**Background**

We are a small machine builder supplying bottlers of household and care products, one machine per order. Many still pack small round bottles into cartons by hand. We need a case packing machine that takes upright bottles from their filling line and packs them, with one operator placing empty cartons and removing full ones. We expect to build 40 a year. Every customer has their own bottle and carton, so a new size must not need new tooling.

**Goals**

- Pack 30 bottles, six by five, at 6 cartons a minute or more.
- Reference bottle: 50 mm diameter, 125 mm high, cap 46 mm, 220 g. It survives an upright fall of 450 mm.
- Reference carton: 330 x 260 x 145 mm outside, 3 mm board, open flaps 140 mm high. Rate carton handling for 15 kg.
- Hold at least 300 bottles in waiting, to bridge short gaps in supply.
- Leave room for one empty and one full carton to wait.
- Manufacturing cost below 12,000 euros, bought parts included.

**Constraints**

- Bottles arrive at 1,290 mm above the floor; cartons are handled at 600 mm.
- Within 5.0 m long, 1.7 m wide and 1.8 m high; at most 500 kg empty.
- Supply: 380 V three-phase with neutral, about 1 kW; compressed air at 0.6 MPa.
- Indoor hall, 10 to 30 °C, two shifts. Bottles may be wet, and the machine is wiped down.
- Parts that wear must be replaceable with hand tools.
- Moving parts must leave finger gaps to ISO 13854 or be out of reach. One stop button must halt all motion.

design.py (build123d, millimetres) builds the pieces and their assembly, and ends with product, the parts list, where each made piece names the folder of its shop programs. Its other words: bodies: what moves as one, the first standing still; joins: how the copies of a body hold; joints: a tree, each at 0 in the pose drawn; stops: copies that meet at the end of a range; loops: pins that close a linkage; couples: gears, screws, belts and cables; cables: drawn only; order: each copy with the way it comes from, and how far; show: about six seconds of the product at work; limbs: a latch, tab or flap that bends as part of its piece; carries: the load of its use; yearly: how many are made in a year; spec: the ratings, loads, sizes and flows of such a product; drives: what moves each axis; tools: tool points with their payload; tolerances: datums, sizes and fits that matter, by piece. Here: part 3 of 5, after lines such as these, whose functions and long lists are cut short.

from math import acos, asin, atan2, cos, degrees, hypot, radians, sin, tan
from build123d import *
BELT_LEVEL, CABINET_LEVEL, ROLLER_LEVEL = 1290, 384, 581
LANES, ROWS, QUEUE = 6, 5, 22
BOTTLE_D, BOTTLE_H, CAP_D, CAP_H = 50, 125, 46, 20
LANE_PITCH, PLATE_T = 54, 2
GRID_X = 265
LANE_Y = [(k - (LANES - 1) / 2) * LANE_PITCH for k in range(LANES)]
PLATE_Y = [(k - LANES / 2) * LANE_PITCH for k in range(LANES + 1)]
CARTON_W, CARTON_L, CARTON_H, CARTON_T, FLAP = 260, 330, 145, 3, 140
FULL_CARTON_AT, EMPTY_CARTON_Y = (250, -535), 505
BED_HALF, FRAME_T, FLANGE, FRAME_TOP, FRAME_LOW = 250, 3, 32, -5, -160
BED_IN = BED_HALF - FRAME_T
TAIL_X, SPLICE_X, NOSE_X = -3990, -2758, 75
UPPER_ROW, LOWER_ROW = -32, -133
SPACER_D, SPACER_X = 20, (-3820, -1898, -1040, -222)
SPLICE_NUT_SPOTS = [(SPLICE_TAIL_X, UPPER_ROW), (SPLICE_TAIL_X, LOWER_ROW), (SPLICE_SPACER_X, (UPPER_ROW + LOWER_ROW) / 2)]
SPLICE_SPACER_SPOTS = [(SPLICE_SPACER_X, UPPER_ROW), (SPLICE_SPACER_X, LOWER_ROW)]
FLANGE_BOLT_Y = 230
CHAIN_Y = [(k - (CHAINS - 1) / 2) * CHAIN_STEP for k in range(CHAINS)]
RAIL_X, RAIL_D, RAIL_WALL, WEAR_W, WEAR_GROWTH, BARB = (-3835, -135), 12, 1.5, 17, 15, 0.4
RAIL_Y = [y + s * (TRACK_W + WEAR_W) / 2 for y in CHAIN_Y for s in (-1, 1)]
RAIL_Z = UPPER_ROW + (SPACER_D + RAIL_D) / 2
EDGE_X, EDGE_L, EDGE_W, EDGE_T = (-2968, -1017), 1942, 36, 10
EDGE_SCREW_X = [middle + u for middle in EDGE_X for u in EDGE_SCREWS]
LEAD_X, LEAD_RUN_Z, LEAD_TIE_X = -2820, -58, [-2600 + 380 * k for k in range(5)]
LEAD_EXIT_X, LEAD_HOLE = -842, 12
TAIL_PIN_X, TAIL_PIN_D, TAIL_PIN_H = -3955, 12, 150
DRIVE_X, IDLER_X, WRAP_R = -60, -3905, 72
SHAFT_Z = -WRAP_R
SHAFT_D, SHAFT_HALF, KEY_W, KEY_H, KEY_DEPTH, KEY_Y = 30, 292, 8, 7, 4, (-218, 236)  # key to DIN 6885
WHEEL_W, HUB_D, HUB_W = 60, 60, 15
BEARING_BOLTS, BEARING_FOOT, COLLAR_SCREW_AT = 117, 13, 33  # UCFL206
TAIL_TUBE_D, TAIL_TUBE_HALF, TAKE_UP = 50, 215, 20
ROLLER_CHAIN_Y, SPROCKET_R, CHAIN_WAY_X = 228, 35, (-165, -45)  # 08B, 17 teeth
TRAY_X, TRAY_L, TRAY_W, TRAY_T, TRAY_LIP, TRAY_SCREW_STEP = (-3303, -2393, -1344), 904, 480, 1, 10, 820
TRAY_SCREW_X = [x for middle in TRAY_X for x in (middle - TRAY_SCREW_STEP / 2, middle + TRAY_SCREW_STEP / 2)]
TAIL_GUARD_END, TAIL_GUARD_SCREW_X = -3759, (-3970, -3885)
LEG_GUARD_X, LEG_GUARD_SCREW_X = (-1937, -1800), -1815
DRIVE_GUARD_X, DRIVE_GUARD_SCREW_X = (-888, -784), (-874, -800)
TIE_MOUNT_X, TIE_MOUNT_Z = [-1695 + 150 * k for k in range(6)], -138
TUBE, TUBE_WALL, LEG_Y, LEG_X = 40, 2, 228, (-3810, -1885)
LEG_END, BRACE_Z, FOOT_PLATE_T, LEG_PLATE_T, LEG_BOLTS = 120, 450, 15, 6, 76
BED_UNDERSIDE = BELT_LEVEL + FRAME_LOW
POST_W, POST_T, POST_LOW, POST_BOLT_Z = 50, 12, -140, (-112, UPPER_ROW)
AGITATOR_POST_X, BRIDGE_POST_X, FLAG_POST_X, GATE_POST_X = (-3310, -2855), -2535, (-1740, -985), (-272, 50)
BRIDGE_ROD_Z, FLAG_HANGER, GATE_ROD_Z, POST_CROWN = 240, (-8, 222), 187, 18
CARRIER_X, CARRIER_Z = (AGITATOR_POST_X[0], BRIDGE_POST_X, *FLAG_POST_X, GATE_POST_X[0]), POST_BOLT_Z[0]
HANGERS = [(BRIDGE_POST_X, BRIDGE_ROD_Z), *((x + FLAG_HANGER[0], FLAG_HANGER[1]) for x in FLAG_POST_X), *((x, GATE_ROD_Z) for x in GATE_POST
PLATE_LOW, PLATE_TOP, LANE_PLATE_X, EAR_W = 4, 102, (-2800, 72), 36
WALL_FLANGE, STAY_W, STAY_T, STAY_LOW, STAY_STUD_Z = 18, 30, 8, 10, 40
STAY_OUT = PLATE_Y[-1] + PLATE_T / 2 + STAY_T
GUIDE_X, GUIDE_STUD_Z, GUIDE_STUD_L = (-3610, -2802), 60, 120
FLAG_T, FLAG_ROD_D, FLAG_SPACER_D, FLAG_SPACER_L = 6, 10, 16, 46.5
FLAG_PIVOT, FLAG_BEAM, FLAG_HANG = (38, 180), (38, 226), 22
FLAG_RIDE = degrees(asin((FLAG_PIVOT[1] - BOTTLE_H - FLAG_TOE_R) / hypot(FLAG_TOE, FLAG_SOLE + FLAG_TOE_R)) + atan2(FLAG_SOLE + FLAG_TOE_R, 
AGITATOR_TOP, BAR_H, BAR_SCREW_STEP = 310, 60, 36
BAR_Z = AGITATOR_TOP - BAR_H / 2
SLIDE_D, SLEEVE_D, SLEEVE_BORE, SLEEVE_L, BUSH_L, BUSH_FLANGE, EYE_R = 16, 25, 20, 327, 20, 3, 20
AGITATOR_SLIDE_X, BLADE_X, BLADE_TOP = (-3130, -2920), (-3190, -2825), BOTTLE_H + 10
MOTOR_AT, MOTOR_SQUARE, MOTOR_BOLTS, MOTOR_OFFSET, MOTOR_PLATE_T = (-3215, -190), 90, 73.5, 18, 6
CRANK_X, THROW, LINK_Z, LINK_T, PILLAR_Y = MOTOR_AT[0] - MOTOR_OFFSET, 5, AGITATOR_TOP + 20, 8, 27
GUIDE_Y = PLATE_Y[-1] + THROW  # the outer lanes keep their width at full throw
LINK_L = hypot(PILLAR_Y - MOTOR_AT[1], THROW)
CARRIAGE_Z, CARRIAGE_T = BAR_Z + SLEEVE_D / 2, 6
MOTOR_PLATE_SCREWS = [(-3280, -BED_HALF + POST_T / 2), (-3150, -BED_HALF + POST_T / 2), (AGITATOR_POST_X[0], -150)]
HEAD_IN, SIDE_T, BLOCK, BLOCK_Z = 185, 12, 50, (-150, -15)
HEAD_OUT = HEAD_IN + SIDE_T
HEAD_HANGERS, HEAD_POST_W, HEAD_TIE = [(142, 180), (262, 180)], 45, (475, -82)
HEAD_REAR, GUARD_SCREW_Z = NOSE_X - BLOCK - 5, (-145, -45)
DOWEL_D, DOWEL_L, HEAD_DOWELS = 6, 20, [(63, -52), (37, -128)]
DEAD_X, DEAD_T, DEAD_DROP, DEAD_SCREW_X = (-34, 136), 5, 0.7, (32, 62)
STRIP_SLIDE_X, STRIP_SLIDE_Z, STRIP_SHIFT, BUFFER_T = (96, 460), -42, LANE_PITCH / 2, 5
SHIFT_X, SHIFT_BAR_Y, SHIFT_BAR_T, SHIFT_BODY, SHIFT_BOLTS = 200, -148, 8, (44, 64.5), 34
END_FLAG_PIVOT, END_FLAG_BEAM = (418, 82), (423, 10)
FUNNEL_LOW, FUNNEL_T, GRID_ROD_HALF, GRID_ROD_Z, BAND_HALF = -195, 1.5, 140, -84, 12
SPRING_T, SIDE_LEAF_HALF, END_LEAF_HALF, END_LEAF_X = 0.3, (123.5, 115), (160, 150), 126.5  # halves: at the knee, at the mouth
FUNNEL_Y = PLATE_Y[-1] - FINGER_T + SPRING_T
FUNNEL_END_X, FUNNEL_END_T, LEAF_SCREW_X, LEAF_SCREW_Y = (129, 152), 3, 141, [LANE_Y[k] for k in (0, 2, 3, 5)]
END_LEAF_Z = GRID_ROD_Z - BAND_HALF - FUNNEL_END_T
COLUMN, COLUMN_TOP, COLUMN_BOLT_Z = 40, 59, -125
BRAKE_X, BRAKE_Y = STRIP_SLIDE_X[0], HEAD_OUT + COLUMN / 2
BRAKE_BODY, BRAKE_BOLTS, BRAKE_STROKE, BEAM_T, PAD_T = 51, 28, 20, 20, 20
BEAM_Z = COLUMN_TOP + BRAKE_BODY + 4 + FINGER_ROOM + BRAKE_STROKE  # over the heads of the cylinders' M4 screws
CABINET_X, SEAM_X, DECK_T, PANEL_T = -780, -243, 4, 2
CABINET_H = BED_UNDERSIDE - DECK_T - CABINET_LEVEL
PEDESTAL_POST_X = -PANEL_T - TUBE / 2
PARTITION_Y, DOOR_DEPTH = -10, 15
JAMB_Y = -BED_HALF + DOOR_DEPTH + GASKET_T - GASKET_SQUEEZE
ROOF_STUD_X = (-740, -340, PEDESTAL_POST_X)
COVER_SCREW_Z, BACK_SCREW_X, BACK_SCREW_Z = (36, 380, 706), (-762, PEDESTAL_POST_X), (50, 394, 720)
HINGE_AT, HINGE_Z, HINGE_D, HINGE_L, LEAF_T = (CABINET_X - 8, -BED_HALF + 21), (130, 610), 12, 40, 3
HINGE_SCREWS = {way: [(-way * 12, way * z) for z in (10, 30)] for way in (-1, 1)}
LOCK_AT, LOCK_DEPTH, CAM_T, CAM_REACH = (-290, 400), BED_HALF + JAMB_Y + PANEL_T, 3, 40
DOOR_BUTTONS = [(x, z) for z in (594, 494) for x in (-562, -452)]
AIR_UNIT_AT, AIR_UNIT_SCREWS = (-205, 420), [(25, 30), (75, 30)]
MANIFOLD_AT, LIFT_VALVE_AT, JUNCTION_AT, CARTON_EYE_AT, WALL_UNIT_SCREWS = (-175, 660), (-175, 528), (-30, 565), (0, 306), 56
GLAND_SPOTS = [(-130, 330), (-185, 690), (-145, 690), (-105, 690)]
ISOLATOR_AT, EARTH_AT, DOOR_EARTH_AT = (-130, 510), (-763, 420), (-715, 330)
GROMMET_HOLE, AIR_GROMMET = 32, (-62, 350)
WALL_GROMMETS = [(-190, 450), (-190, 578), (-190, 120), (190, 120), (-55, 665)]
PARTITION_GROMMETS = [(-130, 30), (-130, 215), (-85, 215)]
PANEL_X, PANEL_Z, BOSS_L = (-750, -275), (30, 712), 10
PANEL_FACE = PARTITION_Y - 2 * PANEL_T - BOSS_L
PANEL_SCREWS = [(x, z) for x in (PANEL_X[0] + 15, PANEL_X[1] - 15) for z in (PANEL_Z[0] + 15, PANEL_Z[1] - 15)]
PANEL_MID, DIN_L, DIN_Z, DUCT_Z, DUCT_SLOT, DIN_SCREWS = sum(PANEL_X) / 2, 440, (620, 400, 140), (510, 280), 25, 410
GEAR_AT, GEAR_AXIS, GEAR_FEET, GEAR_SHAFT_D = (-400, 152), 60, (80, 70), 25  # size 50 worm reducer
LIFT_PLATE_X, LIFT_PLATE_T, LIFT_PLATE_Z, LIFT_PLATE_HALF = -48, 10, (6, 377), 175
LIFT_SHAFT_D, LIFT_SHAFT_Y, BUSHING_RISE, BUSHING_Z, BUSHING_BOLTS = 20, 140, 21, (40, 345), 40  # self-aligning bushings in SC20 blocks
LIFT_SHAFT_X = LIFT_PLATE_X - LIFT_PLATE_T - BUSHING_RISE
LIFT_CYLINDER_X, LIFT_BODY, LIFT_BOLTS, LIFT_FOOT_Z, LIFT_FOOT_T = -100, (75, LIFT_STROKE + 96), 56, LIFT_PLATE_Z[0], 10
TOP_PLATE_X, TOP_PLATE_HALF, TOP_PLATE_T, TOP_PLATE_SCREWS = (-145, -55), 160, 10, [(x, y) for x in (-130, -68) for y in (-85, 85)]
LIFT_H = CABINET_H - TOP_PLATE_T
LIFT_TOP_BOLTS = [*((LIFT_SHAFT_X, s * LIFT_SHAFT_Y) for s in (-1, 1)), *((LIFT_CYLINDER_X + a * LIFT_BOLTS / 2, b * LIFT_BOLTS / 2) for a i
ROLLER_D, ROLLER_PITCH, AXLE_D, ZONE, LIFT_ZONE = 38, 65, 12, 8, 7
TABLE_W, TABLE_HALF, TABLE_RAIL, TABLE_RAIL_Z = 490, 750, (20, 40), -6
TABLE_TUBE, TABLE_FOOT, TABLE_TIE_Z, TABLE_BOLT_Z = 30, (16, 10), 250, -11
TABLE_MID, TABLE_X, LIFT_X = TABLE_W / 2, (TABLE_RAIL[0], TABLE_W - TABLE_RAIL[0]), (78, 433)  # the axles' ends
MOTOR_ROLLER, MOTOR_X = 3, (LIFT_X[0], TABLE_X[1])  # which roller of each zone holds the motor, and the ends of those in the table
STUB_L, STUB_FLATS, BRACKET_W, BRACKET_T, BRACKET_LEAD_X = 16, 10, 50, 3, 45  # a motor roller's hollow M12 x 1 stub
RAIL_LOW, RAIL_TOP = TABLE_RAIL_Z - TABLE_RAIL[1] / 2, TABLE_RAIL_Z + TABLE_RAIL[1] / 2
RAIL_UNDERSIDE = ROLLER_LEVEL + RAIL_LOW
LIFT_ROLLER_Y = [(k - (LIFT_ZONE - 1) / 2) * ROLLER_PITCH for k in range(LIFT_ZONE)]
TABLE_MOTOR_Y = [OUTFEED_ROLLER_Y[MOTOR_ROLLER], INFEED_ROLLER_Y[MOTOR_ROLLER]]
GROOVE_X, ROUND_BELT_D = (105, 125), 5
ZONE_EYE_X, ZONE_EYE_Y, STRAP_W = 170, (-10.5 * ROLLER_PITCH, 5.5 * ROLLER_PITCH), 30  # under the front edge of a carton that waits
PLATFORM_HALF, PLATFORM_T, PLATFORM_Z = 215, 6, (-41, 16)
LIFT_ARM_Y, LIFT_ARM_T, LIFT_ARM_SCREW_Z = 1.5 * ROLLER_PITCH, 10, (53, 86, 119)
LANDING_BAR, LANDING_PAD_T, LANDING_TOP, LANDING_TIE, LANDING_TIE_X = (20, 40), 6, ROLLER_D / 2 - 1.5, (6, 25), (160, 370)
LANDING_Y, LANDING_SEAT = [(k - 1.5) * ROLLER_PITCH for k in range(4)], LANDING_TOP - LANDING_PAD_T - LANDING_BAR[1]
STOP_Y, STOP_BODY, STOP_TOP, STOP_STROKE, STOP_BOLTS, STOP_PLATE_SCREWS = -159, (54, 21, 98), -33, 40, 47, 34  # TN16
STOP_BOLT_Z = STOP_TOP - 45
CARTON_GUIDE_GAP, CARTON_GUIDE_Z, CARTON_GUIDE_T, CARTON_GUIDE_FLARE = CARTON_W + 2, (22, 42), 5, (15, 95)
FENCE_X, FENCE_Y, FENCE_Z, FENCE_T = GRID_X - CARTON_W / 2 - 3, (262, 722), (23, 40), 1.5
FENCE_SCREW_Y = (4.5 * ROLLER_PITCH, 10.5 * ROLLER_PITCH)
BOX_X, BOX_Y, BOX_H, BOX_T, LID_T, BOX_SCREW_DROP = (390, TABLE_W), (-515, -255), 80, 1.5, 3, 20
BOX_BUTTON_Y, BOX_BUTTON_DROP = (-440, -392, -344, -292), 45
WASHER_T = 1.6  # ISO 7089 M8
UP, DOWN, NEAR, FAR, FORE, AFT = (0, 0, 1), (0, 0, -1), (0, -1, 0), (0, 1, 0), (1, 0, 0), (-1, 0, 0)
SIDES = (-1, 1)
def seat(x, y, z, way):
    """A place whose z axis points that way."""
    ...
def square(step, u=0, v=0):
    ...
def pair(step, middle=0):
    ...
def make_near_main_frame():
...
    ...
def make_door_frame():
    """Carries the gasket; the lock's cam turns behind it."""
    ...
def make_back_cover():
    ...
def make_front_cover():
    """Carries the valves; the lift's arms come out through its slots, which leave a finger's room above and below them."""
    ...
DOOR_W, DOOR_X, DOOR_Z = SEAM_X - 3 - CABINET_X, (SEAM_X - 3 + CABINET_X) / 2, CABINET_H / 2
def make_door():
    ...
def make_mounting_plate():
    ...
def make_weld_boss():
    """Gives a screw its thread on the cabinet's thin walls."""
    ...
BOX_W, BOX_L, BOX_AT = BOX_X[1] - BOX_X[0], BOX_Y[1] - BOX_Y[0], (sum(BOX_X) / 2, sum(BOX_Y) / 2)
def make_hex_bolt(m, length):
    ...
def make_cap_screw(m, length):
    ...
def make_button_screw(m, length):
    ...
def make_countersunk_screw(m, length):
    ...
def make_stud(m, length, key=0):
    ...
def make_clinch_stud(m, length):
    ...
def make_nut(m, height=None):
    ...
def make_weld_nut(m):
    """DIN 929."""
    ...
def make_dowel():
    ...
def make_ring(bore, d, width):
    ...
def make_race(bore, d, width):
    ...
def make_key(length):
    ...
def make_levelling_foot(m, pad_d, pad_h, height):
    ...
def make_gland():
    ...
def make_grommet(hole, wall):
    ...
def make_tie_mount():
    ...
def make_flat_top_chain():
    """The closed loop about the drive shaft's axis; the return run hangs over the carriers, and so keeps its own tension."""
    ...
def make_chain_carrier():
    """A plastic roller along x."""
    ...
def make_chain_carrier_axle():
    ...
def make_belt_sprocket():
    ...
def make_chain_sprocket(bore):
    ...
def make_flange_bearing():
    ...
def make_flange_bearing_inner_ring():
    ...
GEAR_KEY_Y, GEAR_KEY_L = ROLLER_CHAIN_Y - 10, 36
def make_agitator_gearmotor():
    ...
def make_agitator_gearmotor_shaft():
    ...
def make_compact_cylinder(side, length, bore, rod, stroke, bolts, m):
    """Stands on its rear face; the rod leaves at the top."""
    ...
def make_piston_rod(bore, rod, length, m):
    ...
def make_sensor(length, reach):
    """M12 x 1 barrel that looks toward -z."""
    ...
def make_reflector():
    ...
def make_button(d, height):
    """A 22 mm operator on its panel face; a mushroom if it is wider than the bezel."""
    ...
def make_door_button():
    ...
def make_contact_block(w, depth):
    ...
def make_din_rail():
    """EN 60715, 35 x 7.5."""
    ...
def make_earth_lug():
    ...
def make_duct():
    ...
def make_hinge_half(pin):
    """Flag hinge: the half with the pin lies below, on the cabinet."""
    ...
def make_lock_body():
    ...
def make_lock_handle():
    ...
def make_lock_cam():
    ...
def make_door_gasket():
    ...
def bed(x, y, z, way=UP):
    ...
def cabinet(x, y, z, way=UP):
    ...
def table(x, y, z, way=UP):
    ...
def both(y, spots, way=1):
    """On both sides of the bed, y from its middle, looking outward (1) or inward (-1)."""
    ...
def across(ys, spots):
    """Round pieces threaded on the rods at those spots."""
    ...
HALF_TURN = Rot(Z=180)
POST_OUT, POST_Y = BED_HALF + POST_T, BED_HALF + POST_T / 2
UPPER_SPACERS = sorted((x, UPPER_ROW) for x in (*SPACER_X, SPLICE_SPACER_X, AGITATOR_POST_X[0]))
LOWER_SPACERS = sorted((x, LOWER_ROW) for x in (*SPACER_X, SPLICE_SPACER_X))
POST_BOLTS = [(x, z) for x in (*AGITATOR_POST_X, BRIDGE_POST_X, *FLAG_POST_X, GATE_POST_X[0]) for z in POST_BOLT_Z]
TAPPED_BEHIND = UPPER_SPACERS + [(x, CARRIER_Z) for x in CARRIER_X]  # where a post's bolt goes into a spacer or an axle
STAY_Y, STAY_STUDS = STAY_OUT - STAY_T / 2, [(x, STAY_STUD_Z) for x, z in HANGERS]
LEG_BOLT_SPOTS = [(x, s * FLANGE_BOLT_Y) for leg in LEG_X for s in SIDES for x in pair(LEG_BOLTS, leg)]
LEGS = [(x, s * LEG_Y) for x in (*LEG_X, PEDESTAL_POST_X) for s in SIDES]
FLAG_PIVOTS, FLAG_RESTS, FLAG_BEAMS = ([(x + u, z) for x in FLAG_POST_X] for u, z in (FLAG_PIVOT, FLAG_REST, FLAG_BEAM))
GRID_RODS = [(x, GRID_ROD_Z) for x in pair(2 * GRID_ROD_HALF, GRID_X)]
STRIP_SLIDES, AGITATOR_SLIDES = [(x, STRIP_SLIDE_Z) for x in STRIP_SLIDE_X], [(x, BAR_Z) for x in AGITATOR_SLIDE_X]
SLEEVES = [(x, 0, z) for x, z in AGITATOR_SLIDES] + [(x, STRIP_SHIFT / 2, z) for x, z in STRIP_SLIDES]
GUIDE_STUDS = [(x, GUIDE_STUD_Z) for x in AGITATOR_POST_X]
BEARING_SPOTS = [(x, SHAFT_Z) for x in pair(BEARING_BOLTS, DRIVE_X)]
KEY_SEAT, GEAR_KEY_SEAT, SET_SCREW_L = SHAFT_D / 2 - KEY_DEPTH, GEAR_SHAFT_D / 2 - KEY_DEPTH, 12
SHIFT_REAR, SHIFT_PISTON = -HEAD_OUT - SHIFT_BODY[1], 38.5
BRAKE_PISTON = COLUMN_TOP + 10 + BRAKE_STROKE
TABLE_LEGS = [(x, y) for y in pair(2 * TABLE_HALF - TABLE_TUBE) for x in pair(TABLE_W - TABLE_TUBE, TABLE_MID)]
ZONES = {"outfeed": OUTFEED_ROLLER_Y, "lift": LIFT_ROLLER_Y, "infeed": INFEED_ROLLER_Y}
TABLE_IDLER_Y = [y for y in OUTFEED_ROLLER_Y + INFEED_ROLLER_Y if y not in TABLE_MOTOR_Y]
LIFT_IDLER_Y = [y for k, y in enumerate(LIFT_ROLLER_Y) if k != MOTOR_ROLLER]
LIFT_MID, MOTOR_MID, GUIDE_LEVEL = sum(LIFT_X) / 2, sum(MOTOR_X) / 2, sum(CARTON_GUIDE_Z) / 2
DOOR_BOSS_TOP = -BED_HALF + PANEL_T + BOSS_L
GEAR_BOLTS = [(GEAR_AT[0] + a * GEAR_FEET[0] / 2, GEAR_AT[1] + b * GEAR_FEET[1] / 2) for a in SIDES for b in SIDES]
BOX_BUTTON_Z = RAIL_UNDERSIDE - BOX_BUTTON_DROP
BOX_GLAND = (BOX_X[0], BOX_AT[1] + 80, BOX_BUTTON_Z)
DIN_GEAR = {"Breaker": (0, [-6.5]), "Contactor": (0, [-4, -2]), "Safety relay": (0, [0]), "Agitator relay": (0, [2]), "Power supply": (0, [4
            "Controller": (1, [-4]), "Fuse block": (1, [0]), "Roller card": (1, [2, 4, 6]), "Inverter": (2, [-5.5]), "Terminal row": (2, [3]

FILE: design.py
AT = {
    # Bed
    "Near main frame": [bed(SPLICE_X, -BED_HALF, 0)],
    "Far main frame": [bed(SPLICE_X, BED_HALF, 0)],
    "Near tail frame": [bed(TAIL_X, -BED_HALF, 0)],
    "Far tail frame": [bed(TAIL_X, BED_HALF, 0)],
    "Splice plate": [bed(SPLICE_X, s * (BED_HALF + FRAME_T / 2), 0) for s in SIDES],
    "Splice bolt": both(BED_HALF + FRAME_T, SPLICE_NUT_SPOTS),
    "Splice nut": both(BED_IN, SPLICE_NUT_SPOTS, -1),
    "Bed spacer": across([0], UPPER_SPACERS + LOWER_SPACERS),
    "Spacer bolt": both(BED_HALF, [(x, z) for x in SPACER_X for z in (UPPER_ROW, LOWER_ROW)]) + both(BED_HALF + FRAME_T, SPLICE_SPACER_SPOTS),
    "Take-up washer": both(BED_HALF, [(IDLER_X, SHAFT_Z)]),
    "Take-up bolt": both(BED_HALF + WASHER_T, [(IDLER_X, SHAFT_Z)]),
    "Return roller": across([0], LOWER_SPACERS[:1]),
    "Chain carrier": [bed(x, 0, CARRIER_Z) * Rot(Z=90) for x in CARRIER_X],
    "Chain carrier axle": [bed(x, 0, CARRIER_Z) * Rot(Z=90) for x in CARRIER_X],
    "Chain rail": [bed(RAIL_X[0], y, RAIL_Z) for y in RAIL_Y],
    "Rail stop": [bed(RAIL_X[1], 0, RAIL_Z)],
    "Wear strip": [bed(RAIL_X[0] + WEAR_GROWTH, y, RAIL_Z) for y in RAIL_Y],
    "Lead edge strip": [bed(EDGE_X[0], -FLANGE_BOLT_Y, FRAME_TOP)],
    "Edge strip": [bed(EDGE_X[1], -FLANGE_BOLT_Y, FRAME_TOP), *(bed(x, FLANGE_BOLT_Y, FRAME_TOP) * HALF_TURN for x in EDGE_X)],
    "Edge strip screw": [bed(x, s * FLANGE_BOLT_Y, FRAME_TOP + EDGE_T) for s in SIDES for x in EDGE_SCREW_X],
    "Lead grommet": [bed(LEAD_X, -FLANGE_BOLT_Y, FRAME_TOP - FRAME_T), bed(LEAD_EXIT_X, -FLANGE_BOLT_Y, FRAME_LOW + FRAME_T, DOWN), *(table(BRACKET_LEAD_X, y, RAIL_LOW - BRACKET_T) for y in TABLE_MOTOR_Y)],
    "Drip tray": [bed(x, 0, FRAME_LOW - TRAY_T) for x in TRAY_X],
    "Tray screw": [bed(x, s * FLANGE_BOLT_Y, FRAME_LOW - TRAY_T, DOWN) for s in SIDES for x in TRAY_SCREW_X],
    "Drive guard": [bed(0, 0, FRAME_LOW)],
    "Drive guard screw": [bed(x, s * FLANGE_BOLT_Y, FRAME_LOW - PANEL_T, DOWN) for s in SIDES for x in DRIVE_GUARD_SCREW_X],
    "Leg guard": [bed(0, 0, 0)],
    "Leg guard screw": [bed(LEG_GUARD_SCREW_X, s * FLANGE_BOLT_Y, FRAME_LOW - PANEL_T, DOWN) for s in SIDES],
    "Tail guard": [bed(0, 0, 0)],
    "Tail guard screw": [bed(x, s * FLANGE_BOLT_Y, FRAME_LOW - PANEL_T, DOWN) for s in SIDES for x in TAIL_GUARD_SCREW_X],
    "Tail pin": [bed(TAIL_PIN_X, -FLANGE_BOLT_Y, FRAME_TOP)],
    "Tail pin nut": [bed(TAIL_PIN_X, -FLANGE_BOLT_Y, FRAME_TOP - FRAME_T, DOWN)],
    "Tie mount": [bed(x, -BED_HALF, TIE_MOUNT_Z, NEAR) for x in TIE_MOUNT_X] + [bed(x, -BED_IN, LEAD_RUN_Z, FAR) for x in LEAD_TIE_X],
    "Flat-top chain": [bed(DRIVE_X, y, SHAFT_Z) for y in CHAIN_Y],
    "Drive shaft": [bed(DRIVE_X, 0, SHAFT_Z, FAR) * Rot(Z=-90)],
    "Shaft key": [bed(DRIVE_X, sum(KEY_Y) / 2, SHAFT_Z + KEY_SEAT)],
    "Belt sprocket": [bed(DRIVE_X, y, SHAFT_Z) for y in CHAIN_Y],
    "Shaft sprocket": [bed(DRIVE_X, ROLLER_CHAIN_Y, SHAFT_Z)],
    "Sprocket set screw": [bed(DRIVE_X, y, SHAFT_Z + KEY_SEAT + KEY_H + SET_SCREW_L) for y in (*(y - (WHEEL_W + HUB_W) / 2 for y in CHAIN_Y), ROLLER_CHAIN_Y - 16)],
    "Flange bearing": both(BED_HALF, [(DRIVE_X, SHAFT_Z)]),
    "Flange bearing inner ring": both(BED_HALF + 2, [(DRIVE_X, SHAFT_Z)]),
    "Collar screw": [place * seat(*(v * (SHAFT_D / 2 + 8) for v in way[:2]), COLLAR_SCREW_AT, way) for place in both(BED_HALF + 2, [(DRIVE_X, SHAFT_Z)]) for way in (FORE, FAR)],
    "Bearing bolt": both(BED_HALF + BEARING_FOOT, BEARING_SPOTS),
    "Bearing nut": both(BED_IN, BEARING_SPOTS, -1),
    "Tail axle": across([0], [(IDLER_X, SHAFT_Z)]),
    "Tail tube": across([0], [(IDLER_X, SHAFT_Z)]),
    "Tail wheel": across(CHAIN_Y, [(IDLER_X, SHAFT_Z)]),
    "Wheel set screw": [bed(IDLER_X + TAIL_TUBE_D / 2 + 25, y, SHAFT_Z, FORE) for y in CHAIN_Y],
    "Tail bearing inner ring": both(TAIL_TUBE_HALF - 12, [(IDLER_X, SHAFT_Z)]),
    "Tail bearing outer ring": both(TAIL_TUBE_HALF - 12, [(IDLER_X, SHAFT_Z)]),
    # Legs
    "Leg": [Pos(x, y, LEG_END + FOOT_PLATE_T) for x, y in LEGS[:4]],
    "Cross tube": [seat(x, TUBE / 2 - LEG_Y, z, FAR) for x, z in (*((x, BRACE_Z) for x in LEG_X), *((PEDESTAL_POST_X, CABINET_LEVEL + z) for z in (TUBE / 2, CABINET_H - TUBE / 2)))],
    "Leg plate": [Pos(x, s * FLANGE_BOLT_Y, BED_UNDERSIDE - LEG_PLATE_T) for x in LEG_X for s in SIDES],
    "Foot plate": [Pos(x, y, LEG_END) for x, y in LEGS],
    "Levelling foot": [Pos(x, y, 0) for x, y in LEGS],
    "Foot lock nut": [seat(x, y, LEG_END, DOWN) for x, y in LEGS],
    "Leg bolt": [bed(x, y, FRAME_LOW - LEG_PLATE_T, DOWN) for x, y in LEG_BOLT_SPOTS],
    "Leg nut": [bed(x, y, FRAME_LOW + FRAME_T) for x, y in LEG_BOLT_SPOTS],
    # Bridges, lane plates and flags
    "Agitator post": [bed(x, s * POST_Y, 0) for s in SIDES for x in AGITATOR_POST_X],
    "Bridge post": [bed(BRIDGE_POST_X, s * POST_Y, 0) for s in SIDES],
    "Flag post": [bed(x, s * POST_Y, 0) for s in SIDES for x in FLAG_POST_X],
    "Gate post": [bed(x, s * POST_Y, 0) for s in SIDES for x in GATE_POST_X],
    "Post bolt": both(POST_OUT, POST_BOLTS),
    "Post nut": both(BED_IN, [p for p in POST_BOLTS if p not in TAPPED_BEHIND], -1),
    "Hanger rod": across([0], HANGERS),
    "Hanger bolt": both(POST_OUT, HANGERS),
    "Lane plate": [bed(0, y, 0) for y in PLATE_Y[1:-1]],
    "Near lane wall": [bed(0, PLATE_Y[0], 0)],
    "Far lane wall": [bed(0, PLATE_Y[-1], 0)],
    "Bridge stay": [bed(BRIDGE_POST_X, s * STAY_Y, 0) for s in SIDES],
    "Flag stay": [bed(x + FLAG_HANGER[0], s * STAY_Y, 0) for s in SIDES for x in FLAG_POST_X],
    "Gate stay": [bed(x, s * STAY_Y, 0) for s in SIDES for x in GATE_POST_X],
    "Stay stud": both(PLATE_Y[-1] - PLATE_T / 2, STAY_STUDS),
    "Stay nut": both(STAY_OUT, STAY_STUDS),
    "Lane spacer": across(LANE_Y, HANGERS + HEAD_HANGERS),
    "Bridge spacer": across(pair(BED_HALF + STAY_OUT), HANGERS),
    "Infeed guide": [bed(GUIDE_X[0], s * GUIDE_Y, (PLATE_LOW + PLATE_TOP) / 2, (0, 0, s)) for s in SIDES],
    "Guide stud": both(GUIDE_Y + PLATE_T / 2, GUIDE_STUDS, -1),
    "Guide stay": [bed(x, s * (GUIDE_Y + (PLATE_T + STAY_T) / 2), 0) for s in SIDES for x in AGITATOR_POST_X],
    "Guide stay nut": both(GUIDE_Y + PLATE_T / 2 + STAY_T, GUIDE_STUDS),
    "Inner guide nut": both(BED_HALF, GUIDE_STUDS, -1),
    "Outer guide nut": both(POST_OUT, GUIDE_STUDS),
    "Flag rod": across([0], FLAG_PIVOTS + FLAG_RESTS),
    "Flag rod screw": both(POST_OUT, FLAG_PIVOTS + FLAG_RESTS),
    "Lane flag": [bed(x, y, z) * Rot(Y=tilt) for (x, z), tilt in zip(FLAG_PIVOTS, (FLAG_HANG, FLAG_RIDE)) for y in LANE_Y],
    "Flag spacer": across(PLATE_Y[1:-1], FLAG_PIVOTS) + across([FLAG_SPACER_L / 2 - HEAD_IN, *PLATE_Y[1:-1], HEAD_IN - FLAG_SPACER_L / 2], [END_FLAG_PIVOT]),
    "Flag end spacer": across(pair(BED_HALF + LANE_Y[-1] + FLAG_T / 2 + 0.5), FLAG_PIVOTS),

    "Beam sensor": [*(bed(x, -POST_OUT, z, NEAR) for x, z in FLAG_BEAMS), bed(END_FLAG_BEAM[0], -HEAD_OUT, END_FLAG_BEAM[1], NEAR)],
    "Sensor nut": [*(bed(x, -POST_OUT, z, NEAR) for x, z in FLAG_BEAMS), bed(END_FLAG_BEAM[0], -HEAD_OUT, END_FLAG_BEAM[1], NEAR)],
    "Reflector": [*(bed(x, BED_HALF, z, NEAR) for x, z in FLAG_BEAMS), bed(END_FLAG_BEAM[0], HEAD_IN, END_FLAG_BEAM[1], NEAR)],
    # Agitator
    "Agitator side bar": [bed(AGITATOR_POST_X[0], s * (BED_HALF - POST_T / 2), BAR_Z) for s in SIDES],
    "Agitator cross bar": [bed(x, 0, BAR_Z) for x in AGITATOR_POST_X],
    "Cross bar screw": both(POST_OUT, [(x, z) for x in AGITATOR_POST_X for z in pair(BAR_SCREW_STEP, BAR_Z)]),
    "Agitator rod": across([0], AGITATOR_SLIDES),
    "Agitator rod bolt": both(BED_HALF, AGITATOR_SLIDES),
    "Slide sleeve": [bed(*p, FAR) for p in SLEEVES],
    "Slide bush": [bed(x, y + s * SLEEVE_L / 2, z, (0, s, 0)) for x, y, z in SLEEVES for s in SIDES],
    "Agitator blade": [bed(AGITATOR_SLIDE_X[0], y, 0) for y in PLATE_Y[1:-1]],
    "Blade web": [bed(x + s * (EYE_R + PLATE_T / 2), 0, 0) for s, x in zip(SIDES, AGITATOR_SLIDE_X)],
    "Carriage plate": [bed(CRANK_X, PILLAR_Y, CARRIAGE_Z)],
    "Link pillar": [bed(CRANK_X, PILLAR_Y, CARRIAGE_Z + CARRIAGE_T)],
    "Pillar screw": [bed(CRANK_X, PILLAR_Y, LINK_Z + 7)],
    "Pillar nut": [bed(CRANK_X, PILLAR_Y, CARRIAGE_Z, DOWN)],
    "Link bearing inner ring": [bed(CRANK_X, PILLAR_Y, LINK_Z)],
    "Link bearing outer ring": [bed(CRANK_X, PILLAR_Y, LINK_Z)],
    "Agitator link": [bed(CRANK_X + THROW, MOTOR_AT[1], LINK_Z - 0.5) * Rot(Z=degrees(asin(THROW / LINK_L)))],
    "Eccentric": [bed(CRANK_X + THROW, MOTOR_AT[1], LINK_Z)],
    "Eccentric bearing inner ring": [bed(CRANK_X + THROW, MOTOR_AT[1], LINK_Z)],
    "Eccentric bearing outer ring": [bed(CRANK_X + THROW, MOTOR_AT[1], LINK_Z)],
    "Eccentric set screw": [bed(CRANK_X + 5 + SET_SCREW_L, MOTOR_AT[1], LINK_Z - 6, FORE)],
    "Motor plate": [bed(*MOTOR_AT, AGITATOR_TOP)],
    "Motor plate screw": [bed(x, y, AGITATOR_TOP + MOTOR_PLATE_T) for x, y in MOTOR_PLATE_SCREWS],
    "Agitator gearmotor": [bed(*MOTOR_AT, AGITATOR_TOP)],
    "Agitator gearmotor shaft": [bed(CRANK_X, MOTOR_AT[1], AGITATOR_TOP)],
    "Agitator motor screw": [bed(x, y, AGITATOR_TOP + MOTOR_PLATE_T) for x, y in square(MOTOR_BOLTS, *MOTOR_AT)],
    # Head
    "Head side": [bed(0, s * (HEAD_IN + SIDE_T / 2), 0) for s in SIDES],
    "Head block": [bed(GATE_POST_X[1], s * (HEAD_OUT + BLOCK / 2), 0) for s in SIDES],
    "Side dowel": both(HEAD_OUT - DOWEL_L / 2, HEAD_DOWELS),
    "Frame dowel": both(BED_HALF - DOWEL_L, HEAD_DOWELS),
    "Head bolt": both(POST_OUT, [(GATE_POST_X[1], z) for z in POST_BOLT_Z]),
    "Nose guard": [bed(HEAD_REAR, 0, 0)],
    "Nose guard screw": [bed(HEAD_REAR - PANEL_T, s * (HEAD_IN + SIDE_T / 2), z, AFT) for s in SIDES for z in GUARD_SCREW_Z],
    "Dead plate": [bed(0, 0, -DEAD_DROP)],
    "Dead plate screw": [bed(x, s * (HEAD_IN + SIDE_T / 2), -DEAD_DROP) for s in SIDES for x in DEAD_SCREW_X],
    "Head plate": [bed(0, y, 0) for y in PLATE_Y],
    "Head rod": across([0], HEAD_HANGERS),
    "Head tie": across([0], [HEAD_TIE]),
    "Head spacer": across(pair(HEAD_IN + PLATE_Y[-1] + PLATE_T / 2), HEAD_HANGERS),
    "Head rod bolt": both(HEAD_OUT, [*HEAD_HANGERS, HEAD_TIE, STRIP_SLIDES[1]]),
    "Strip rod": across([0], STRIP_SLIDES),
    "Buffer": across(pair(2 * HEAD_IN - BUFFER_T), STRIP_SLIDES),
    "Riding strip": [bed(0, y, 0) for y in LANE_Y],
    "Shift bar": [bed(SHIFT_X, SHIFT_BAR_Y, STRIP_SLIDE_Z)],
    "Strip cylinder": [bed(SHIFT_X, SHIFT_REAR, STRIP_SLIDE_Z, FAR)],
    "Strip cylinder rod": [bed(SHIFT_X, SHIFT_REAR + SHIFT_PISTON, STRIP_SLIDE_Z, FAR)],
    "Strip cylinder screw": [bed(x, SHIFT_REAR, z, NEAR) for x, z in square(SHIFT_BOLTS, SHIFT_X, STRIP_SLIDE_Z)],
    "Shift bar screw": [bed(SHIFT_X, SHIFT_BAR_Y + SHIFT_BAR_T, STRIP_SLIDE_Z, FAR)],
    "End flag": [bed(END_FLAG_PIVOT[0], y, END_FLAG_PIVOT[1]) for y in LANE_Y],
    "Grid rod": across([0], [*GRID_RODS, END_FLAG_PIVOT]),
    "Grid rod screw": both(HEAD_OUT, [*GRID_RODS, END_FLAG_PIVOT]),
    "Funnel side": [bed(GRID_X, s * (FUNNEL_Y + FUNNEL_T / 2), GRID_ROD_Z) for s in SIDES],
    "Funnel end": [bed(GRID_X, 0, END_LEAF_Z), bed(GRID_X, 0, END_LEAF_Z) * HALF_TURN],
    "End leaf": [bed(GRID_X, 0, END_LEAF_Z), bed(GRID_X, 0, END_LEAF_Z) * HALF_TURN],
    "End leaf screw": [bed(x, y, END_LEAF_Z - SPRING_T, DOWN) for x in pair(2 * LEAF_SCREW_X, GRID_X) for y in LEAF_SCREW_Y],
    "Side leaf": [bed(GRID_X, -FUNNEL_Y, GRID_ROD_Z), bed(GRID_X, FUNNEL_Y, GRID_ROD_Z) * HALF_TURN],
    "Finger comb": [place for y in PLATE_Y[1:-1] for place in (bed(GRID_X, y, GRID_ROD_Z) * HALF_TURN, bed(GRID_X, y, GRID_ROD_Z))],
    "Finger spacer": across(LANE_Y, GRID_RODS),
    "Funnel spacer": across(pair(HEAD_IN + FUNNEL_Y + FUNNEL_T), GRID_RODS),
    "Brake column": [bed(BRAKE_X, s * BRAKE_Y, 0) for s in SIDES],
    "Column bolt": both(HEAD_OUT + COLUMN, STRIP_SLIDES[:1]),
    "Lower column bolt": both(HEAD_OUT + COLUMN, [(BRAKE_X, COLUMN_BOLT_Z)]),
    "Brake cylinder": [bed(BRAKE_X, -BRAKE_Y, COLUMN_TOP), bed(BRAKE_X, BRAKE_Y, COLUMN_TOP) * HALF_TURN],
    "Brake cylinder rod": [bed(BRAKE_X, s * BRAKE_Y, BRAKE_PISTON) for s in SIDES],
    "Brake cylinder screw": [bed(BRAKE_X + u, s * BRAKE_Y + u, COLUMN_TOP + BRAKE_BODY) for s in SIDES for u in pair(BRAKE_BOLTS)],
    "Brake beam": [bed(BRAKE_X, 0, BEAM_Z)],
    "Brake pad": [bed(BRAKE_X, 0, BEAM_Z - PAD_T)],
    "Brake beam screw": [bed(BRAKE_X, s * BRAKE_Y, BEAM_Z + BEAM_T) for s in SIDES],
    # Pedestal
    "Pedestal post": [Pos(x, y, LEG_END + FOOT_PLATE_T) for x, y in LEGS[4:]],
    "Table boss": [table(-PANEL_T - BOSS_L / 2, s * LEG_Y, TABLE_BOLT_Z, FORE) for s in SIDES],
    "Cabinet floor": [cabinet(0, 0, 0)],
    "Floor beam": [cabinet(CABINET_X, LEG_Y, -DECK_T - TUBE / 2, FORE)],
    "Cabinet roof": [cabinet(0, 0, CABINET_H)],
    "Cabinet end": [cabinet(CABINET_X, 0, 0)],
    "Cabinet partition": [cabinet(0, 0, 0)],
    "Roof stud": [cabinet(x, s * FLANGE_BOLT_Y, CABINET_H + 16) for s in SIDES for x in ROOF_STUD_X],
    "Roof nut": [bed(x, s * FLANGE_BOLT_Y, FRAME_LOW + FRAME_T) for s in SIDES for x in ROOF_STUD_X],
    "Door frame": [cabinet(0, JAMB_Y, 0)],
    "Door gasket": [cabinet(0, JAMB_Y, 0)],
    "Back cover": [cabinet(0, BED_HALF, 0)],
    "Back cover screw": [cabinet(x, BED_HALF, z, FAR) for x in BACK_SCREW_X for z in BACK_SCREW_Z],
    "Front cover": [cabinet(0, 0, 0)],
    "Front cover screw": [cabinet(0, s * LEG_Y, z, FORE) for s in SIDES for z in COVER_SCREW_Z],
    "Door": [cabinet(DOOR_X, -BED_HALF, DOOR_Z, FAR)],
    "Hinge pin half": [cabinet(*HINGE_AT, z) for z in HINGE_Z],
    "Hinge socket half": [cabinet(*HINGE_AT, z) for z in HINGE_Z],
    "Hinge screw": [cabinet(CABINET_X - LEAF_T, HINGE_AT[1] + y, level + z, AFT) for way in SIDES for level in HINGE_Z for y, z in HINGE_SCREWS[way]],
    "Hinge nut": [cabinet(CABINET_X + PANEL_T, HINGE_AT[1] + y, level + z, FORE) * Rot(Z=30) for way in SIDES for level in HINGE_Z for y, z in HINGE_SCREWS[way]],
    "Lock body": [cabinet(LOCK_AT[0], -BED_HALF, LOCK_AT[1], NEAR)],
    "Lock handle": [cabinet(LOCK_AT[0], -BED_HALF, LOCK_AT[1], NEAR)],
    "Lock nut": [cabinet(LOCK_AT[0], PANEL_T - BED_HALF, LOCK_AT[1], FAR)],
    "Lock cam": [cabinet(LOCK_AT[0], LOCK_DEPTH - BED_HALF, LOCK_AT[1], FAR)],
    "Cam screw": [cabinet(LOCK_AT[0], LOCK_DEPTH + CAM_T - BED_HALF, LOCK_AT[1], FAR)],
    "Door button": [cabinet(x, -BED_HALF, z, NEAR) for x, z in DOOR_BUTTONS],
    "Door contact block": [cabinet(x, PANEL_T - BED_HALF, z, FAR) for x, z in DOOR_BUTTONS],
    "Isolator knob": [cabinet(CABINET_X, *ISOLATOR_AT, AFT)],
    "Isolator": [cabinet(CABINET_X + PANEL_T, *ISOLATOR_AT, FORE)],
    "Cable gland": [*(cabinet(CABINET_X, y, z, AFT) for y, z in GLAND_SPOTS), seat(*BOX_GLAND, AFT)],
    "Gland nut": [*(cabinet(CABINET_X + PANEL_T, y, z, FORE) for y, z in GLAND_SPOTS), seat(*BOX_GLAND, FORE) * Pos(Z=BOX_T)],
    "Grommet": [*(cabinet(-PANEL_T, y, z, FORE) for y, z in WALL_GROMMETS), *(cabinet(SEAM_X, y, z, FORE) for y, z in PARTITION_GROMMETS), cabinet(AIR_GROMMET[0], -BED_HALF, AIR_GROMMET[1], FAR)],
    "Mounting plate": [cabinet(0, PANEL_FACE, 0)],
    "Weld boss": [*(cabinet(x, PARTITION_Y - PANEL_T - BOSS_L / 2, z, NEAR) for x, z in (*PANEL_SCREWS, EARTH_AT)),
                  *(cabinet(AIR_UNIT_AT[0] + x, PANEL_T + BOSS_L / 2 - BED_HALF, AIR_UNIT_AT[1] + z, NEAR) for x, z in AIR_UNIT_SCREWS),
                  *(cabinet(BACK_SCREW_X[0], BED_HALF - 2 * PANEL_T - BOSS_L / 2, z, FAR) for z in BACK_SCREW_Z), cabinet(DOOR_EARTH_AT[0], DOOR_BOSS_TOP - BOSS_L / 2, DOOR_EARTH_AT[1], FAR)],
    "Panel screw": [cabinet(x, PANEL_FACE, z, NEAR) for x, z in PANEL_SCREWS],
    **{name: [cabinet(EARTH_AT[0], PANEL_FACE + PANEL_T - rise, EARTH_AT[1], NEAR), cabinet(DOOR_EARTH_AT[0], DOOR_BOSS_TOP + rise, DOOR_EARTH_AT[1], FAR) * HALF_TURN]
       for name, rise in (("Earth lug", 0), ("Toothed washer", 1), ("Earth screw", 1.6))},
    "DIN rail": [cabinet(PANEL_MID, PANEL_FACE, z, NEAR) for z in DIN_Z],
    "Wiring duct": [cabinet(PANEL_MID, PANEL_FACE, z, NEAR) for z in DUCT_Z],
    "Rail screw": [cabinet(x, PANEL_FACE - wall, z, NEAR) for zs, wall in ((DIN_Z, 1), (DUCT_Z, 2)) for z in zs for x in pair(DIN_SCREWS, PANEL_MID)],
    **{name: [cabinet(PANEL_MID + DUCT_SLOT * k, PANEL_FACE, DIN_Z[row], NEAR) for k in slots] for name, (row, slots) in DIN_GEAR.items()},
    "Air service unit": [cabinet(AIR_UNIT_AT[0], -BED_HALF, AIR_UNIT_AT[1])],
    "Regulator knob": [cabinet(AIR_UNIT_AT[0], -BED_HALF - 30, AIR_UNIT_AT[1] + 18)],
    "Pressure gauge": [cabinet(AIR_UNIT_AT[0], -BED_HALF - 52, AIR_UNIT_AT[1] - 5, NEAR)],
    "Air unit screw": [cabinet(AIR_UNIT_AT[0] + x, -BED_HALF - 3, AIR_UNIT_AT[1] + z, NEAR) for x, z in AIR_UNIT_SCREWS],
    "Valve manifold": [cabinet(0, *MANIFOLD_AT, FORE)],
    "Lift valve": [cabinet(0, *LIFT_VALVE_AT, FORE)],
    "Junction box": [cabinet(0, *JUNCTION_AT, FORE)],
    "Valve screw": [cabinet(8, u, z, FORE) for y, z in (MANIFOLD_AT, LIFT_VALVE_AT, JUNCTION_AT) for u in pair(WALL_UNIT_SCREWS, y)],
    "Valve nut": [cabinet(-PANEL_T, u, z, AFT) * Rot(Z=30) for y, z in (MANIFOLD_AT, LIFT_VALVE_AT, JUNCTION_AT) for u in pair(WALL_UNIT_SCREWS, y)],
    "Carton sensor": [cabinet(-8, *CARTON_EYE_AT, AFT)],
    "Carton sensor nut": [cabinet(0, *CARTON_EYE_AT, FORE), cabinet(-PANEL_T, *CARTON_EYE_AT, AFT)],
    "Belt gearmotor": [cabinet(*GEAR_AT, GEAR_AXIS)],
    "Belt gearmotor shaft": [cabinet(*GEAR_AT, GEAR_AXIS)],
    "Gearmotor washer": [cabinet(x, y, -DECK_T, DOWN) for x, y in GEAR_BOLTS],
    "Gearmotor bolt": [cabinet(x, y, -DECK_T - WASHER_T, DOWN) for x, y in GEAR_BOLTS],
    "Motor key": [cabinet(GEAR_AT[0], GEAR_KEY_Y, GEAR_AXIS + GEAR_KEY_SEAT)],
    "Motor sprocket": [cabinet(GEAR_AT[0], ROLLER_CHAIN_Y, GEAR_AXIS)],
    "Motor set screw": [cabinet(GEAR_AT[0], ROLLER_CHAIN_Y - 16, GEAR_AXIS + GEAR_KEY_SEAT + KEY_H + SET_SCREW_L)],
    "Roller chain": [bed(DRIVE_X, ROLLER_CHAIN_Y, SHAFT_Z)],
    # Carton lift
    "Lift shaft": [cabinet(LIFT_SHAFT_X, s * LIFT_SHAFT_Y, LIFT_H / 2) for s in SIDES],
    "Lift shaft bolt": [cabinet(LIFT_SHAFT_X, s * LIFT_SHAFT_Y, -DECK_T, DOWN) for s in SIDES],
    "Lift top plate": [cabinet(0, 0, CABINET_H)],
    "Lift top bolt": [cabinet(x, y, CABINET_H) for x, y in LIFT_TOP_BOLTS],
    "Top plate screw": [cabinet(x, y, LIFT_H, DOWN) for x, y in TOP_PLATE_SCREWS],
    "Lift plate": [cabinet(LIFT_PLATE_X, 0, 0)],
    "Lift foot": [cabinet(LIFT_CYLINDER_X, 0, LIFT_FOOT_Z)],
    "Ball bushing": [cabinet(LIFT_SHAFT_X, s * LIFT_SHAFT_Y, z) for s in SIDES for z in BUSHING_Z],
    "Bushing screw": [cabinet(LIFT_PLATE_X, y, z, FORE) for s in SIDES for level in BUSHING_Z for y, z in square(BUSHING_BOLTS, s * LIFT_SHAFT_Y, level)],
    "Lift cylinder": [cabinet(LIFT_CYLINDER_X, 0, LIFT_H)],
    "Lift cylinder rod": [cabinet(LIFT_CYLINDER_X, 0, LIFT_FOOT_Z + LIFT_FOOT_T)],
    "Lift rod bolt": [cabinet(LIFT_CYLINDER_X, 0, LIFT_FOOT_Z, DOWN)],
    "Lift arm": [table(0, s * LIFT_ARM_Y, 0) for s in SIDES],
    "Lift arm screw": [table(LIFT_PLATE_X - LIFT_PLATE_T, s * LIFT_ARM_Y, z, AFT) for s in SIDES for z in LIFT_ARM_SCREW_Z],
    "Carton guide": [table(GRID_X + s * CARTON_GUIDE_GAP / 2, 0, GUIDE_LEVEL) * Rot(Y=turn) for s, turn in zip(SIDES, (0, 180))],
    "Carton guide screw": [table(GRID_X + s * CARTON_GUIDE_GAP / 2, y, GUIDE_LEVEL, (-s, 0, 0)) for s in SIDES for y in pair(2 * LIFT_ARM_Y)],
    "Rear platform side": [table(LIFT_X[0] - PLATFORM_T / 2, 0, 0)],
    "Front platform side": [table(LIFT_X[1] + PLATFORM_T / 2, 0, 0)],
    "Landing tie": [table(x, 0, LANDING_SEAT) for x in LANDING_TIE_X],
    "Landing bar": [table(GRID_X - CARTON_W / 2, y, LANDING_SEAT + LANDING_BAR[1] / 2, FORE) for y in LANDING_Y],
    "Landing pad": [table(GRID_X, y, LANDING_TOP - LANDING_PAD_T) for y in LANDING_Y],
    "Stop carrier": [table(GRID_X, STOP_Y + STOP_BODY[1] / 2, 0)],
    "Stop cylinder": [table(GRID_X, STOP_Y, STOP_TOP)],
    "Stop cylinder slide": [table(GRID_X, STOP_Y, STOP_TOP)],
    "Stop cylinder screw": [table(x, STOP_Y - STOP_BODY[1] / 2, STOP_BOLT_Z, NEAR) for x in pair(STOP_BOLTS, GRID_X)],
    "Stop blade": [table(GRID_X, STOP_Y, STOP_TOP)],
    "Stop blade screw": [table(x, STOP_Y, STOP_TOP + 3) for x in pair(STOP_PLATE_SCREWS, GRID_X)],
    "Lift roller": [table(LIFT_MID, y, 0) for y in LIFT_IDLER_Y],
    "Lift roller axle": [table(LIFT_MID, y, 0) for y in LIFT_IDLER_Y],
    "Lift motor roller": [table(LIFT_MID, LIFT_ROLLER_Y[MOTOR_ROLLER], 0)],
    "Lift motor axle": [table(LIFT_MID, LIFT_ROLLER_Y[MOTOR_ROLLER], 0)],
    "Lift roller screw": [table(x + s * PLATFORM_T, y, 0, (s, 0, 0)) for s, x, ys in zip(SIDES, LIFT_X, (LIFT_IDLER_Y, LIFT_ROLLER_Y)) for y in ys],
    "Lift motor nut": [table(LIFT_X[0] - PLATFORM_T, LIFT_ROLLER_Y[MOTOR_ROLLER], 0, AFT)],
    # Roller table
    "Rear table rail": [table(TABLE_RAIL[0] / 2, 0, TABLE_RAIL_Z)],
    "Front table rail": [table(TABLE_W - TABLE_RAIL[0] / 2, 0, TABLE_RAIL_Z)],
    "Table leg": [Pos(x, y, sum(TABLE_FOOT)) for x, y in TABLE_LEGS],
    "Table tie": [seat(TABLE_TUBE, y, z, FORE) for y in pair(2 * TABLE_HALF - TABLE_TUBE) for z in (TABLE_TIE_Z, RAIL_UNDERSIDE - TABLE_TUBE / 2)],
    "Table foot plate": [Pos(x, y, TABLE_FOOT[0]) for x, y in TABLE_LEGS],
    "Table foot": [Pos(x, y, 0) for x, y in TABLE_LEGS],
    "Table foot nut": [seat(x, y, TABLE_FOOT[0], DOWN) for x, y in TABLE_LEGS],
    "Table screw": [table(TUBE_WALL, s * LEG_Y, TABLE_BOLT_Z, FORE) for s in SIDES],
    "Table roller": [table(TABLE_MID, y, 0) for y in TABLE_IDLER_Y],
    "Table roller axle": [table(TABLE_MID, y, 0) for y in TABLE_IDLER_Y],
    "Table motor roller": [table(MOTOR_MID, y, 0) for y in TABLE_MOTOR_Y],
    "Table motor axle": [table(MOTOR_MID, y, 0) for y in TABLE_MOTOR_Y],
    "Table roller screw": [table(x + s * TUBE_WALL, y, 0, (s, 0, 0)) for s, x, ys in zip(SIDES, TABLE_X, (TABLE_IDLER_Y, TABLE_IDLER_Y + TABLE_MOTOR_Y)) for y in ys],
    "Motor bracket": [table(0, y, 0) for y in TABLE_MOTOR_Y],
    "Table motor nut": [table(MOTOR_X[0] - BRACKET_T, y, 0, AFT) for y in TABLE_MOTOR_Y],
    "Sensor strap": [table(0, y, RAIL_LOW) for y in ZONE_EYE_Y],
    "Zone sensor": [table(ZONE_EYE_X, y, RAIL_LOW - BRACKET_T / 2, DOWN) for y in ZONE_EYE_Y],
    "Zone sensor nut": [table(ZONE_EYE_X, y, z, way) for y in ZONE_EYE_Y for z, way in ((RAIL_LOW, UP), (RAIL_LOW - BRACKET_T, DOWN))],
    "Infeed fence": [table(0, 0, 0)],
    "Fence screw": [table(TUBE_WALL, y, TABLE_RAIL_Z, FORE) for y in FENCE_SCREW_Y],
    "Fence nut": [table(-FENCE_T, y, TABLE_RAIL_Z, AFT) for y in FENCE_SCREW_Y],
    "Round belt": [table(GROOVE_X[k % 2], y + ROLLER_PITCH / 2, 0) for ys in ZONES.values() for k, y in enumerate(ys[:-1])],
    "Button box lid": [Pos(*BOX_AT, RAIL_UNDERSIDE)],
    "Button box": [Pos(*BOX_AT, RAIL_UNDERSIDE - BOX_H)],
    "Button box screw": [seat(BOX_AT[0], y, RAIL_UNDERSIDE - BOX_SCREW_DROP, (0, s, 0)) for s, y in zip(SIDES, BOX_Y)],
    "Box button": [seat(TABLE_W, y, BOX_BUTTON_Z, FORE) for y in BOX_BUTTON_Y[:2]],
    "Mode switch": [seat(TABLE_W, BOX_BUTTON_Y[2], BOX_BUTTON_Z, FORE)],
    "Emergency stop button": [seat(TABLE_W, BOX_BUTTON_Y[3], BOX_BUTTON_Z, FORE)],
    "Box contact block": [seat(TABLE_W - BOX_T, y, BOX_BUTTON_Z, AFT) for y in BOX_BUTTON_Y],
    # Bottles and cartons
    "Bottle queue": [bed(GRID_X - (ROWS + QUEUE) * BOTTLE_D / 2 - 0.5, y, 0) for y in LANE_Y],  # just clear of the row in the head
    "Bottle row": [*(bed(GRID_X, y, 0) for y in LANE_Y), *(table(GRID_X, y, ROLLER_D / 2 + CARTON_T) for y in LANE_Y), *(table(FULL_CARTON_AT[0], FULL_CARTON_AT[1] + y, ROLLER_D / 2 + CARTON_T) for y in LANE_Y)],
    "Full carton": [table(*FULL_CARTON_AT, ROLLER_D / 2)],
    "Filled carton": [table(GRID_X, 0, ROLLER_D / 2)],
    "Empty carton": [table(GRID_X, EMPTY_CARTON_Y, ROLLER_D / 2)],
}


if __name__ == "__main__":
    near_main_frame = make_near_main_frame()
    far_main_frame = make_far_main_frame()
    near_tail_frame = make_near_tail_frame()
    far_tail_frame = make_far_tail_frame()
    splice_plate = make_splice_plate()
    bolt_m8x20 = make_hex_bolt(8, 20)
    nut_m8 = make_nut(8)
    bed_spacer = make_bed_spacer()
    washer_m8 = make_ring(8.4, 16, WASHER_T)
    return_roller = make_return_roller()
    chain_carrier = make_chain_carrier()
    chain_carrier_axle = make_chain_carrier_axle()
    chain_rail = make_chain_rail()
    rail_stop = make_rail_stop()
    wear_strip = make_wear_strip()
    lead_edge_strip = make_lead_edge_strip()
    edge_strip = make_edge_strip()
    button_m5x16 = make_button_screw(5, 16)
    lead_grommet = make_grommet(LEAD_HOLE, FRAME_T)
    drip_tray = make_drip_tray()
    button_m5x10 = make_button_screw(5, 10)
    drive_guard = make_drive_guard()
    leg_guard = make_leg_guard()
    tail_guard = make_tail_guard()
    tail_pin = make_tail_pin()
    tie_mount = make_tie_mount()
    flat_top_chain = make_flat_top_chain()
    drive_shaft = make_drive_shaft()
    shaft_key = make_key(KEY_Y[1] - KEY_Y[0])
    belt_sprocket = make_belt_sprocket()
    shaft_sprocket = make_chain_sprocket(SHAFT_D)
    set_screw_m6x12 = make_stud(6, 12, 3)
    flange_bearing = make_flange_bearing()
    flange_bearing_inner_ring = make_flange_bearing_inner_ring()
    set_screw_m6x8 = make_stud(6, 8, 3)
    bolt_m14x30 = make_hex_bolt(14, 30)
    bearing_nut = make_weld_nut(14)
    tail_axle = make_tail_axle()
    tail_tube = make_tail_tube()
    tail_wheel = make_tail_wheel()
    set_screw_m8x25 = make_stud(8, 25, 4)
    tail_bearing_inner_ring = make_race(20, 27, 12)
    tail_bearing_outer_ring = make_race(27.6, 42, 12)
    leg = make_leg()
    cross_tube = make_cross_tube()
    leg_plate = make_leg_plate()
    foot_plate = make_foot_plate()
    levelling_foot = make_levelling_foot(16, 70, 18, 170)
    nut_m16 = make_nut(16)
    agitator_post = make_agitator_post()
    bridge_post = make_bridge_post()
    flag_post = make_flag_post()
    gate_post = make_gate_post()
    bolt_m8x25 = make_hex_bolt(8, 25)
    hanger_rod = make_hanger_rod()
    lane_plate = make_lane_plate()
    near_lane_wall = make_near_lane_wall()
    far_lane_wall = make_far_lane_wall()
    bridge_stay = make_bridge_stay()
    flag_stay = make_flag_stay()
    gate_stay = make_gate_stay()
    stay_stud = make_clinch_stud(5, 16)
    nut_m5 = make_nut(5)
    lane_spacer = make_lane_spacer()
    bridge_spacer = make_bridge_spacer()
    infeed_guide = make_infeed_guide()
    guide_stud = make_stud(10, GUIDE_STUD_L)
    guide_stay = make_guide_stay()
    nut_m10 = make_nut(10)
    flag_rod = make_flag_rod()
    cap_m6x25 = make_cap_screw(6, 25)
    lane_flag = make_lane_flag()
    flag_spacer = make_flag_spacer()
    flag_end_spacer = make_flag_end_spacer()
    beam_sensor = make_sensor(40, 20)
    thin_nut_m12x1 = make_nut(12, 6)
    reflector = make_reflector()
    agitator_side_bar = make_agitator_side_bar()
    agitator_cross_bar = make_agitator_cross_bar()
    cap_m6x35 = make_cap_screw(6, 35)
    agitator_rod = make_agitator_rod()
    slide_sleeve = make_slide_sleeve()
    slide_bush = make_slide_bush()
    agitator_blade = make_agitator_blade()
    blade_web = make_blade_web()
    carriage_plate = make_carriage_plate()
    link_pillar = make_link_pillar()
    cap_m8x55 = make_cap_screw(8, 55)
    link_bearing_inner_ring = make_race(8, 12.5, 7)
    link_bearing_outer_ring = make_race(13.1, 22, 7)
    agitator_link = make_agitator_link()
    eccentric = make_eccentric()
    eccentric_bearing_inner_ring = make_race(25, 28.8, 7)
    eccentric_bearing_outer_ring = make_race(29.3, 37, 7)
    motor_plate = make_motor_plate()
    cap_m5x16 = make_cap_screw(5, 16)
    agitator_gearmotor = make_agitator_gearmotor()
    agitator_gearmotor_shaft = make_agitator_gearmotor_shaft()
    cap_m6x20 = make_cap_screw(6, 20)
    head_side = make_head_side()
    head_block = make_head_block()
    dowel = make_dowel()
    bolt_m8x80 = make_hex_bolt(8, 80)
    nose_guard = make_nose_guard()
    dead_plate = make_dead_plate()
    countersunk_m5x16 = make_countersunk_screw(5, 16)
    head_plate = make_head_plate()

    head_rod = make_head_rod()
    head_tie = make_head_tie()
    head_spacer = make_head_spacer()
    strip_rod = make_strip_rod()
    buffer = make_buffer()
    riding_strip = make_riding_strip()
    shift_bar = make_shift_bar()
    strip_cylinder = make_compact_cylinder(*SHIFT_BODY, 32, 12, 30, SHIFT_BOLTS, 5)
    strip_cylinder_rod = make_piston_rod(32, 12, SHIFT_BAR_Y - SHIFT_REAR - SHIFT_PISTON, 8)
    cap_m5x75 = make_cap_screw(5, 75)
    button_m8x16 = make_button_screw(8, 16)
    end_flag = make_end_flag()
    grid_rod = make_grid_rod()
    funnel_side = make_funnel_side()
    funnel_end = make_funnel_end()
    end_leaf = make_end_leaf()
    button_m4x6 = make_button_screw(4, 6)
    side_leaf = make_side_leaf()
    finger_comb = make_finger_comb()
    finger_spacer = make_finger_spacer()
    funnel_spacer = make_funnel_spacer()
    brake_column = make_brake_column()
    bolt_m8x65 = make_hex_bolt(8, 65)
    bolt_m8x55 = make_hex_bolt(8, 55)
    brake_cylinder = make_compact_cylinder(COLUMN, BRAKE_BODY, 25, 10, BRAKE_STROKE, BRAKE_BOLTS, 4)
    brake_cylinder_rod = make_piston_rod(25, 10, BEAM_Z - BRAKE_PISTON, 5)
    cap_m4x60 = make_cap_screw(4, 60)
    brake_beam = make_brake_beam()
    brake_pad = make_brake_pad()
    cap_m5x30 = make_cap_screw(5, 30)
    pedestal_post = make_pedestal_post()
    table_boss = make_table_boss()
    cabinet_floor = make_cabinet_floor()
    floor_beam = make_floor_beam()
    cabinet_roof = make_cabinet_roof()
    cabinet_end = make_cabinet_end()
    cabinet_partition = make_cabinet_partition()
    roof_stud = make_stud(8, 16)
    door_frame = make_door_frame()
    door_gasket = make_door_gasket()
    back_cover = make_back_cover()
    front_cover = make_front_cover()
    door = make_door()
    hinge_pin_half = make_hinge_half(True)
    hinge_socket_half = make_hinge_half(False)
    button_m4x10 = make_button_screw(4, 10)
    hinge_nut = make_weld_nut(4)
    lock_body = make_lock_body()
    lock_handle = make_lock_handle()
    lock_nut = make_ring(22, 29, 5)
    lock_cam = make_lock_cam()
    door_button = make_door_button()
    door_contact_block = make_contact_block(30, 45)
    isolator_knob = make_button(48, 30)
    isolator = make_contact_block(50, 55)
    cable_gland = make_gland()
    thin_nut_m16x1_5 = make_nut(16, 8)
    grommet = make_grommet(GROMMET_HOLE, PANEL_T)
    mounting_plate = make_mounting_plate()
    weld_boss = make_weld_boss()
    earth_lug = make_earth_lug()
    toothed_washer = make_ring(5.3, 10, 0.6)
    din_rail = make_din_rail()
    wiring_duct = make_duct()
    button_m4x8 = make_button_screw(4, 8)
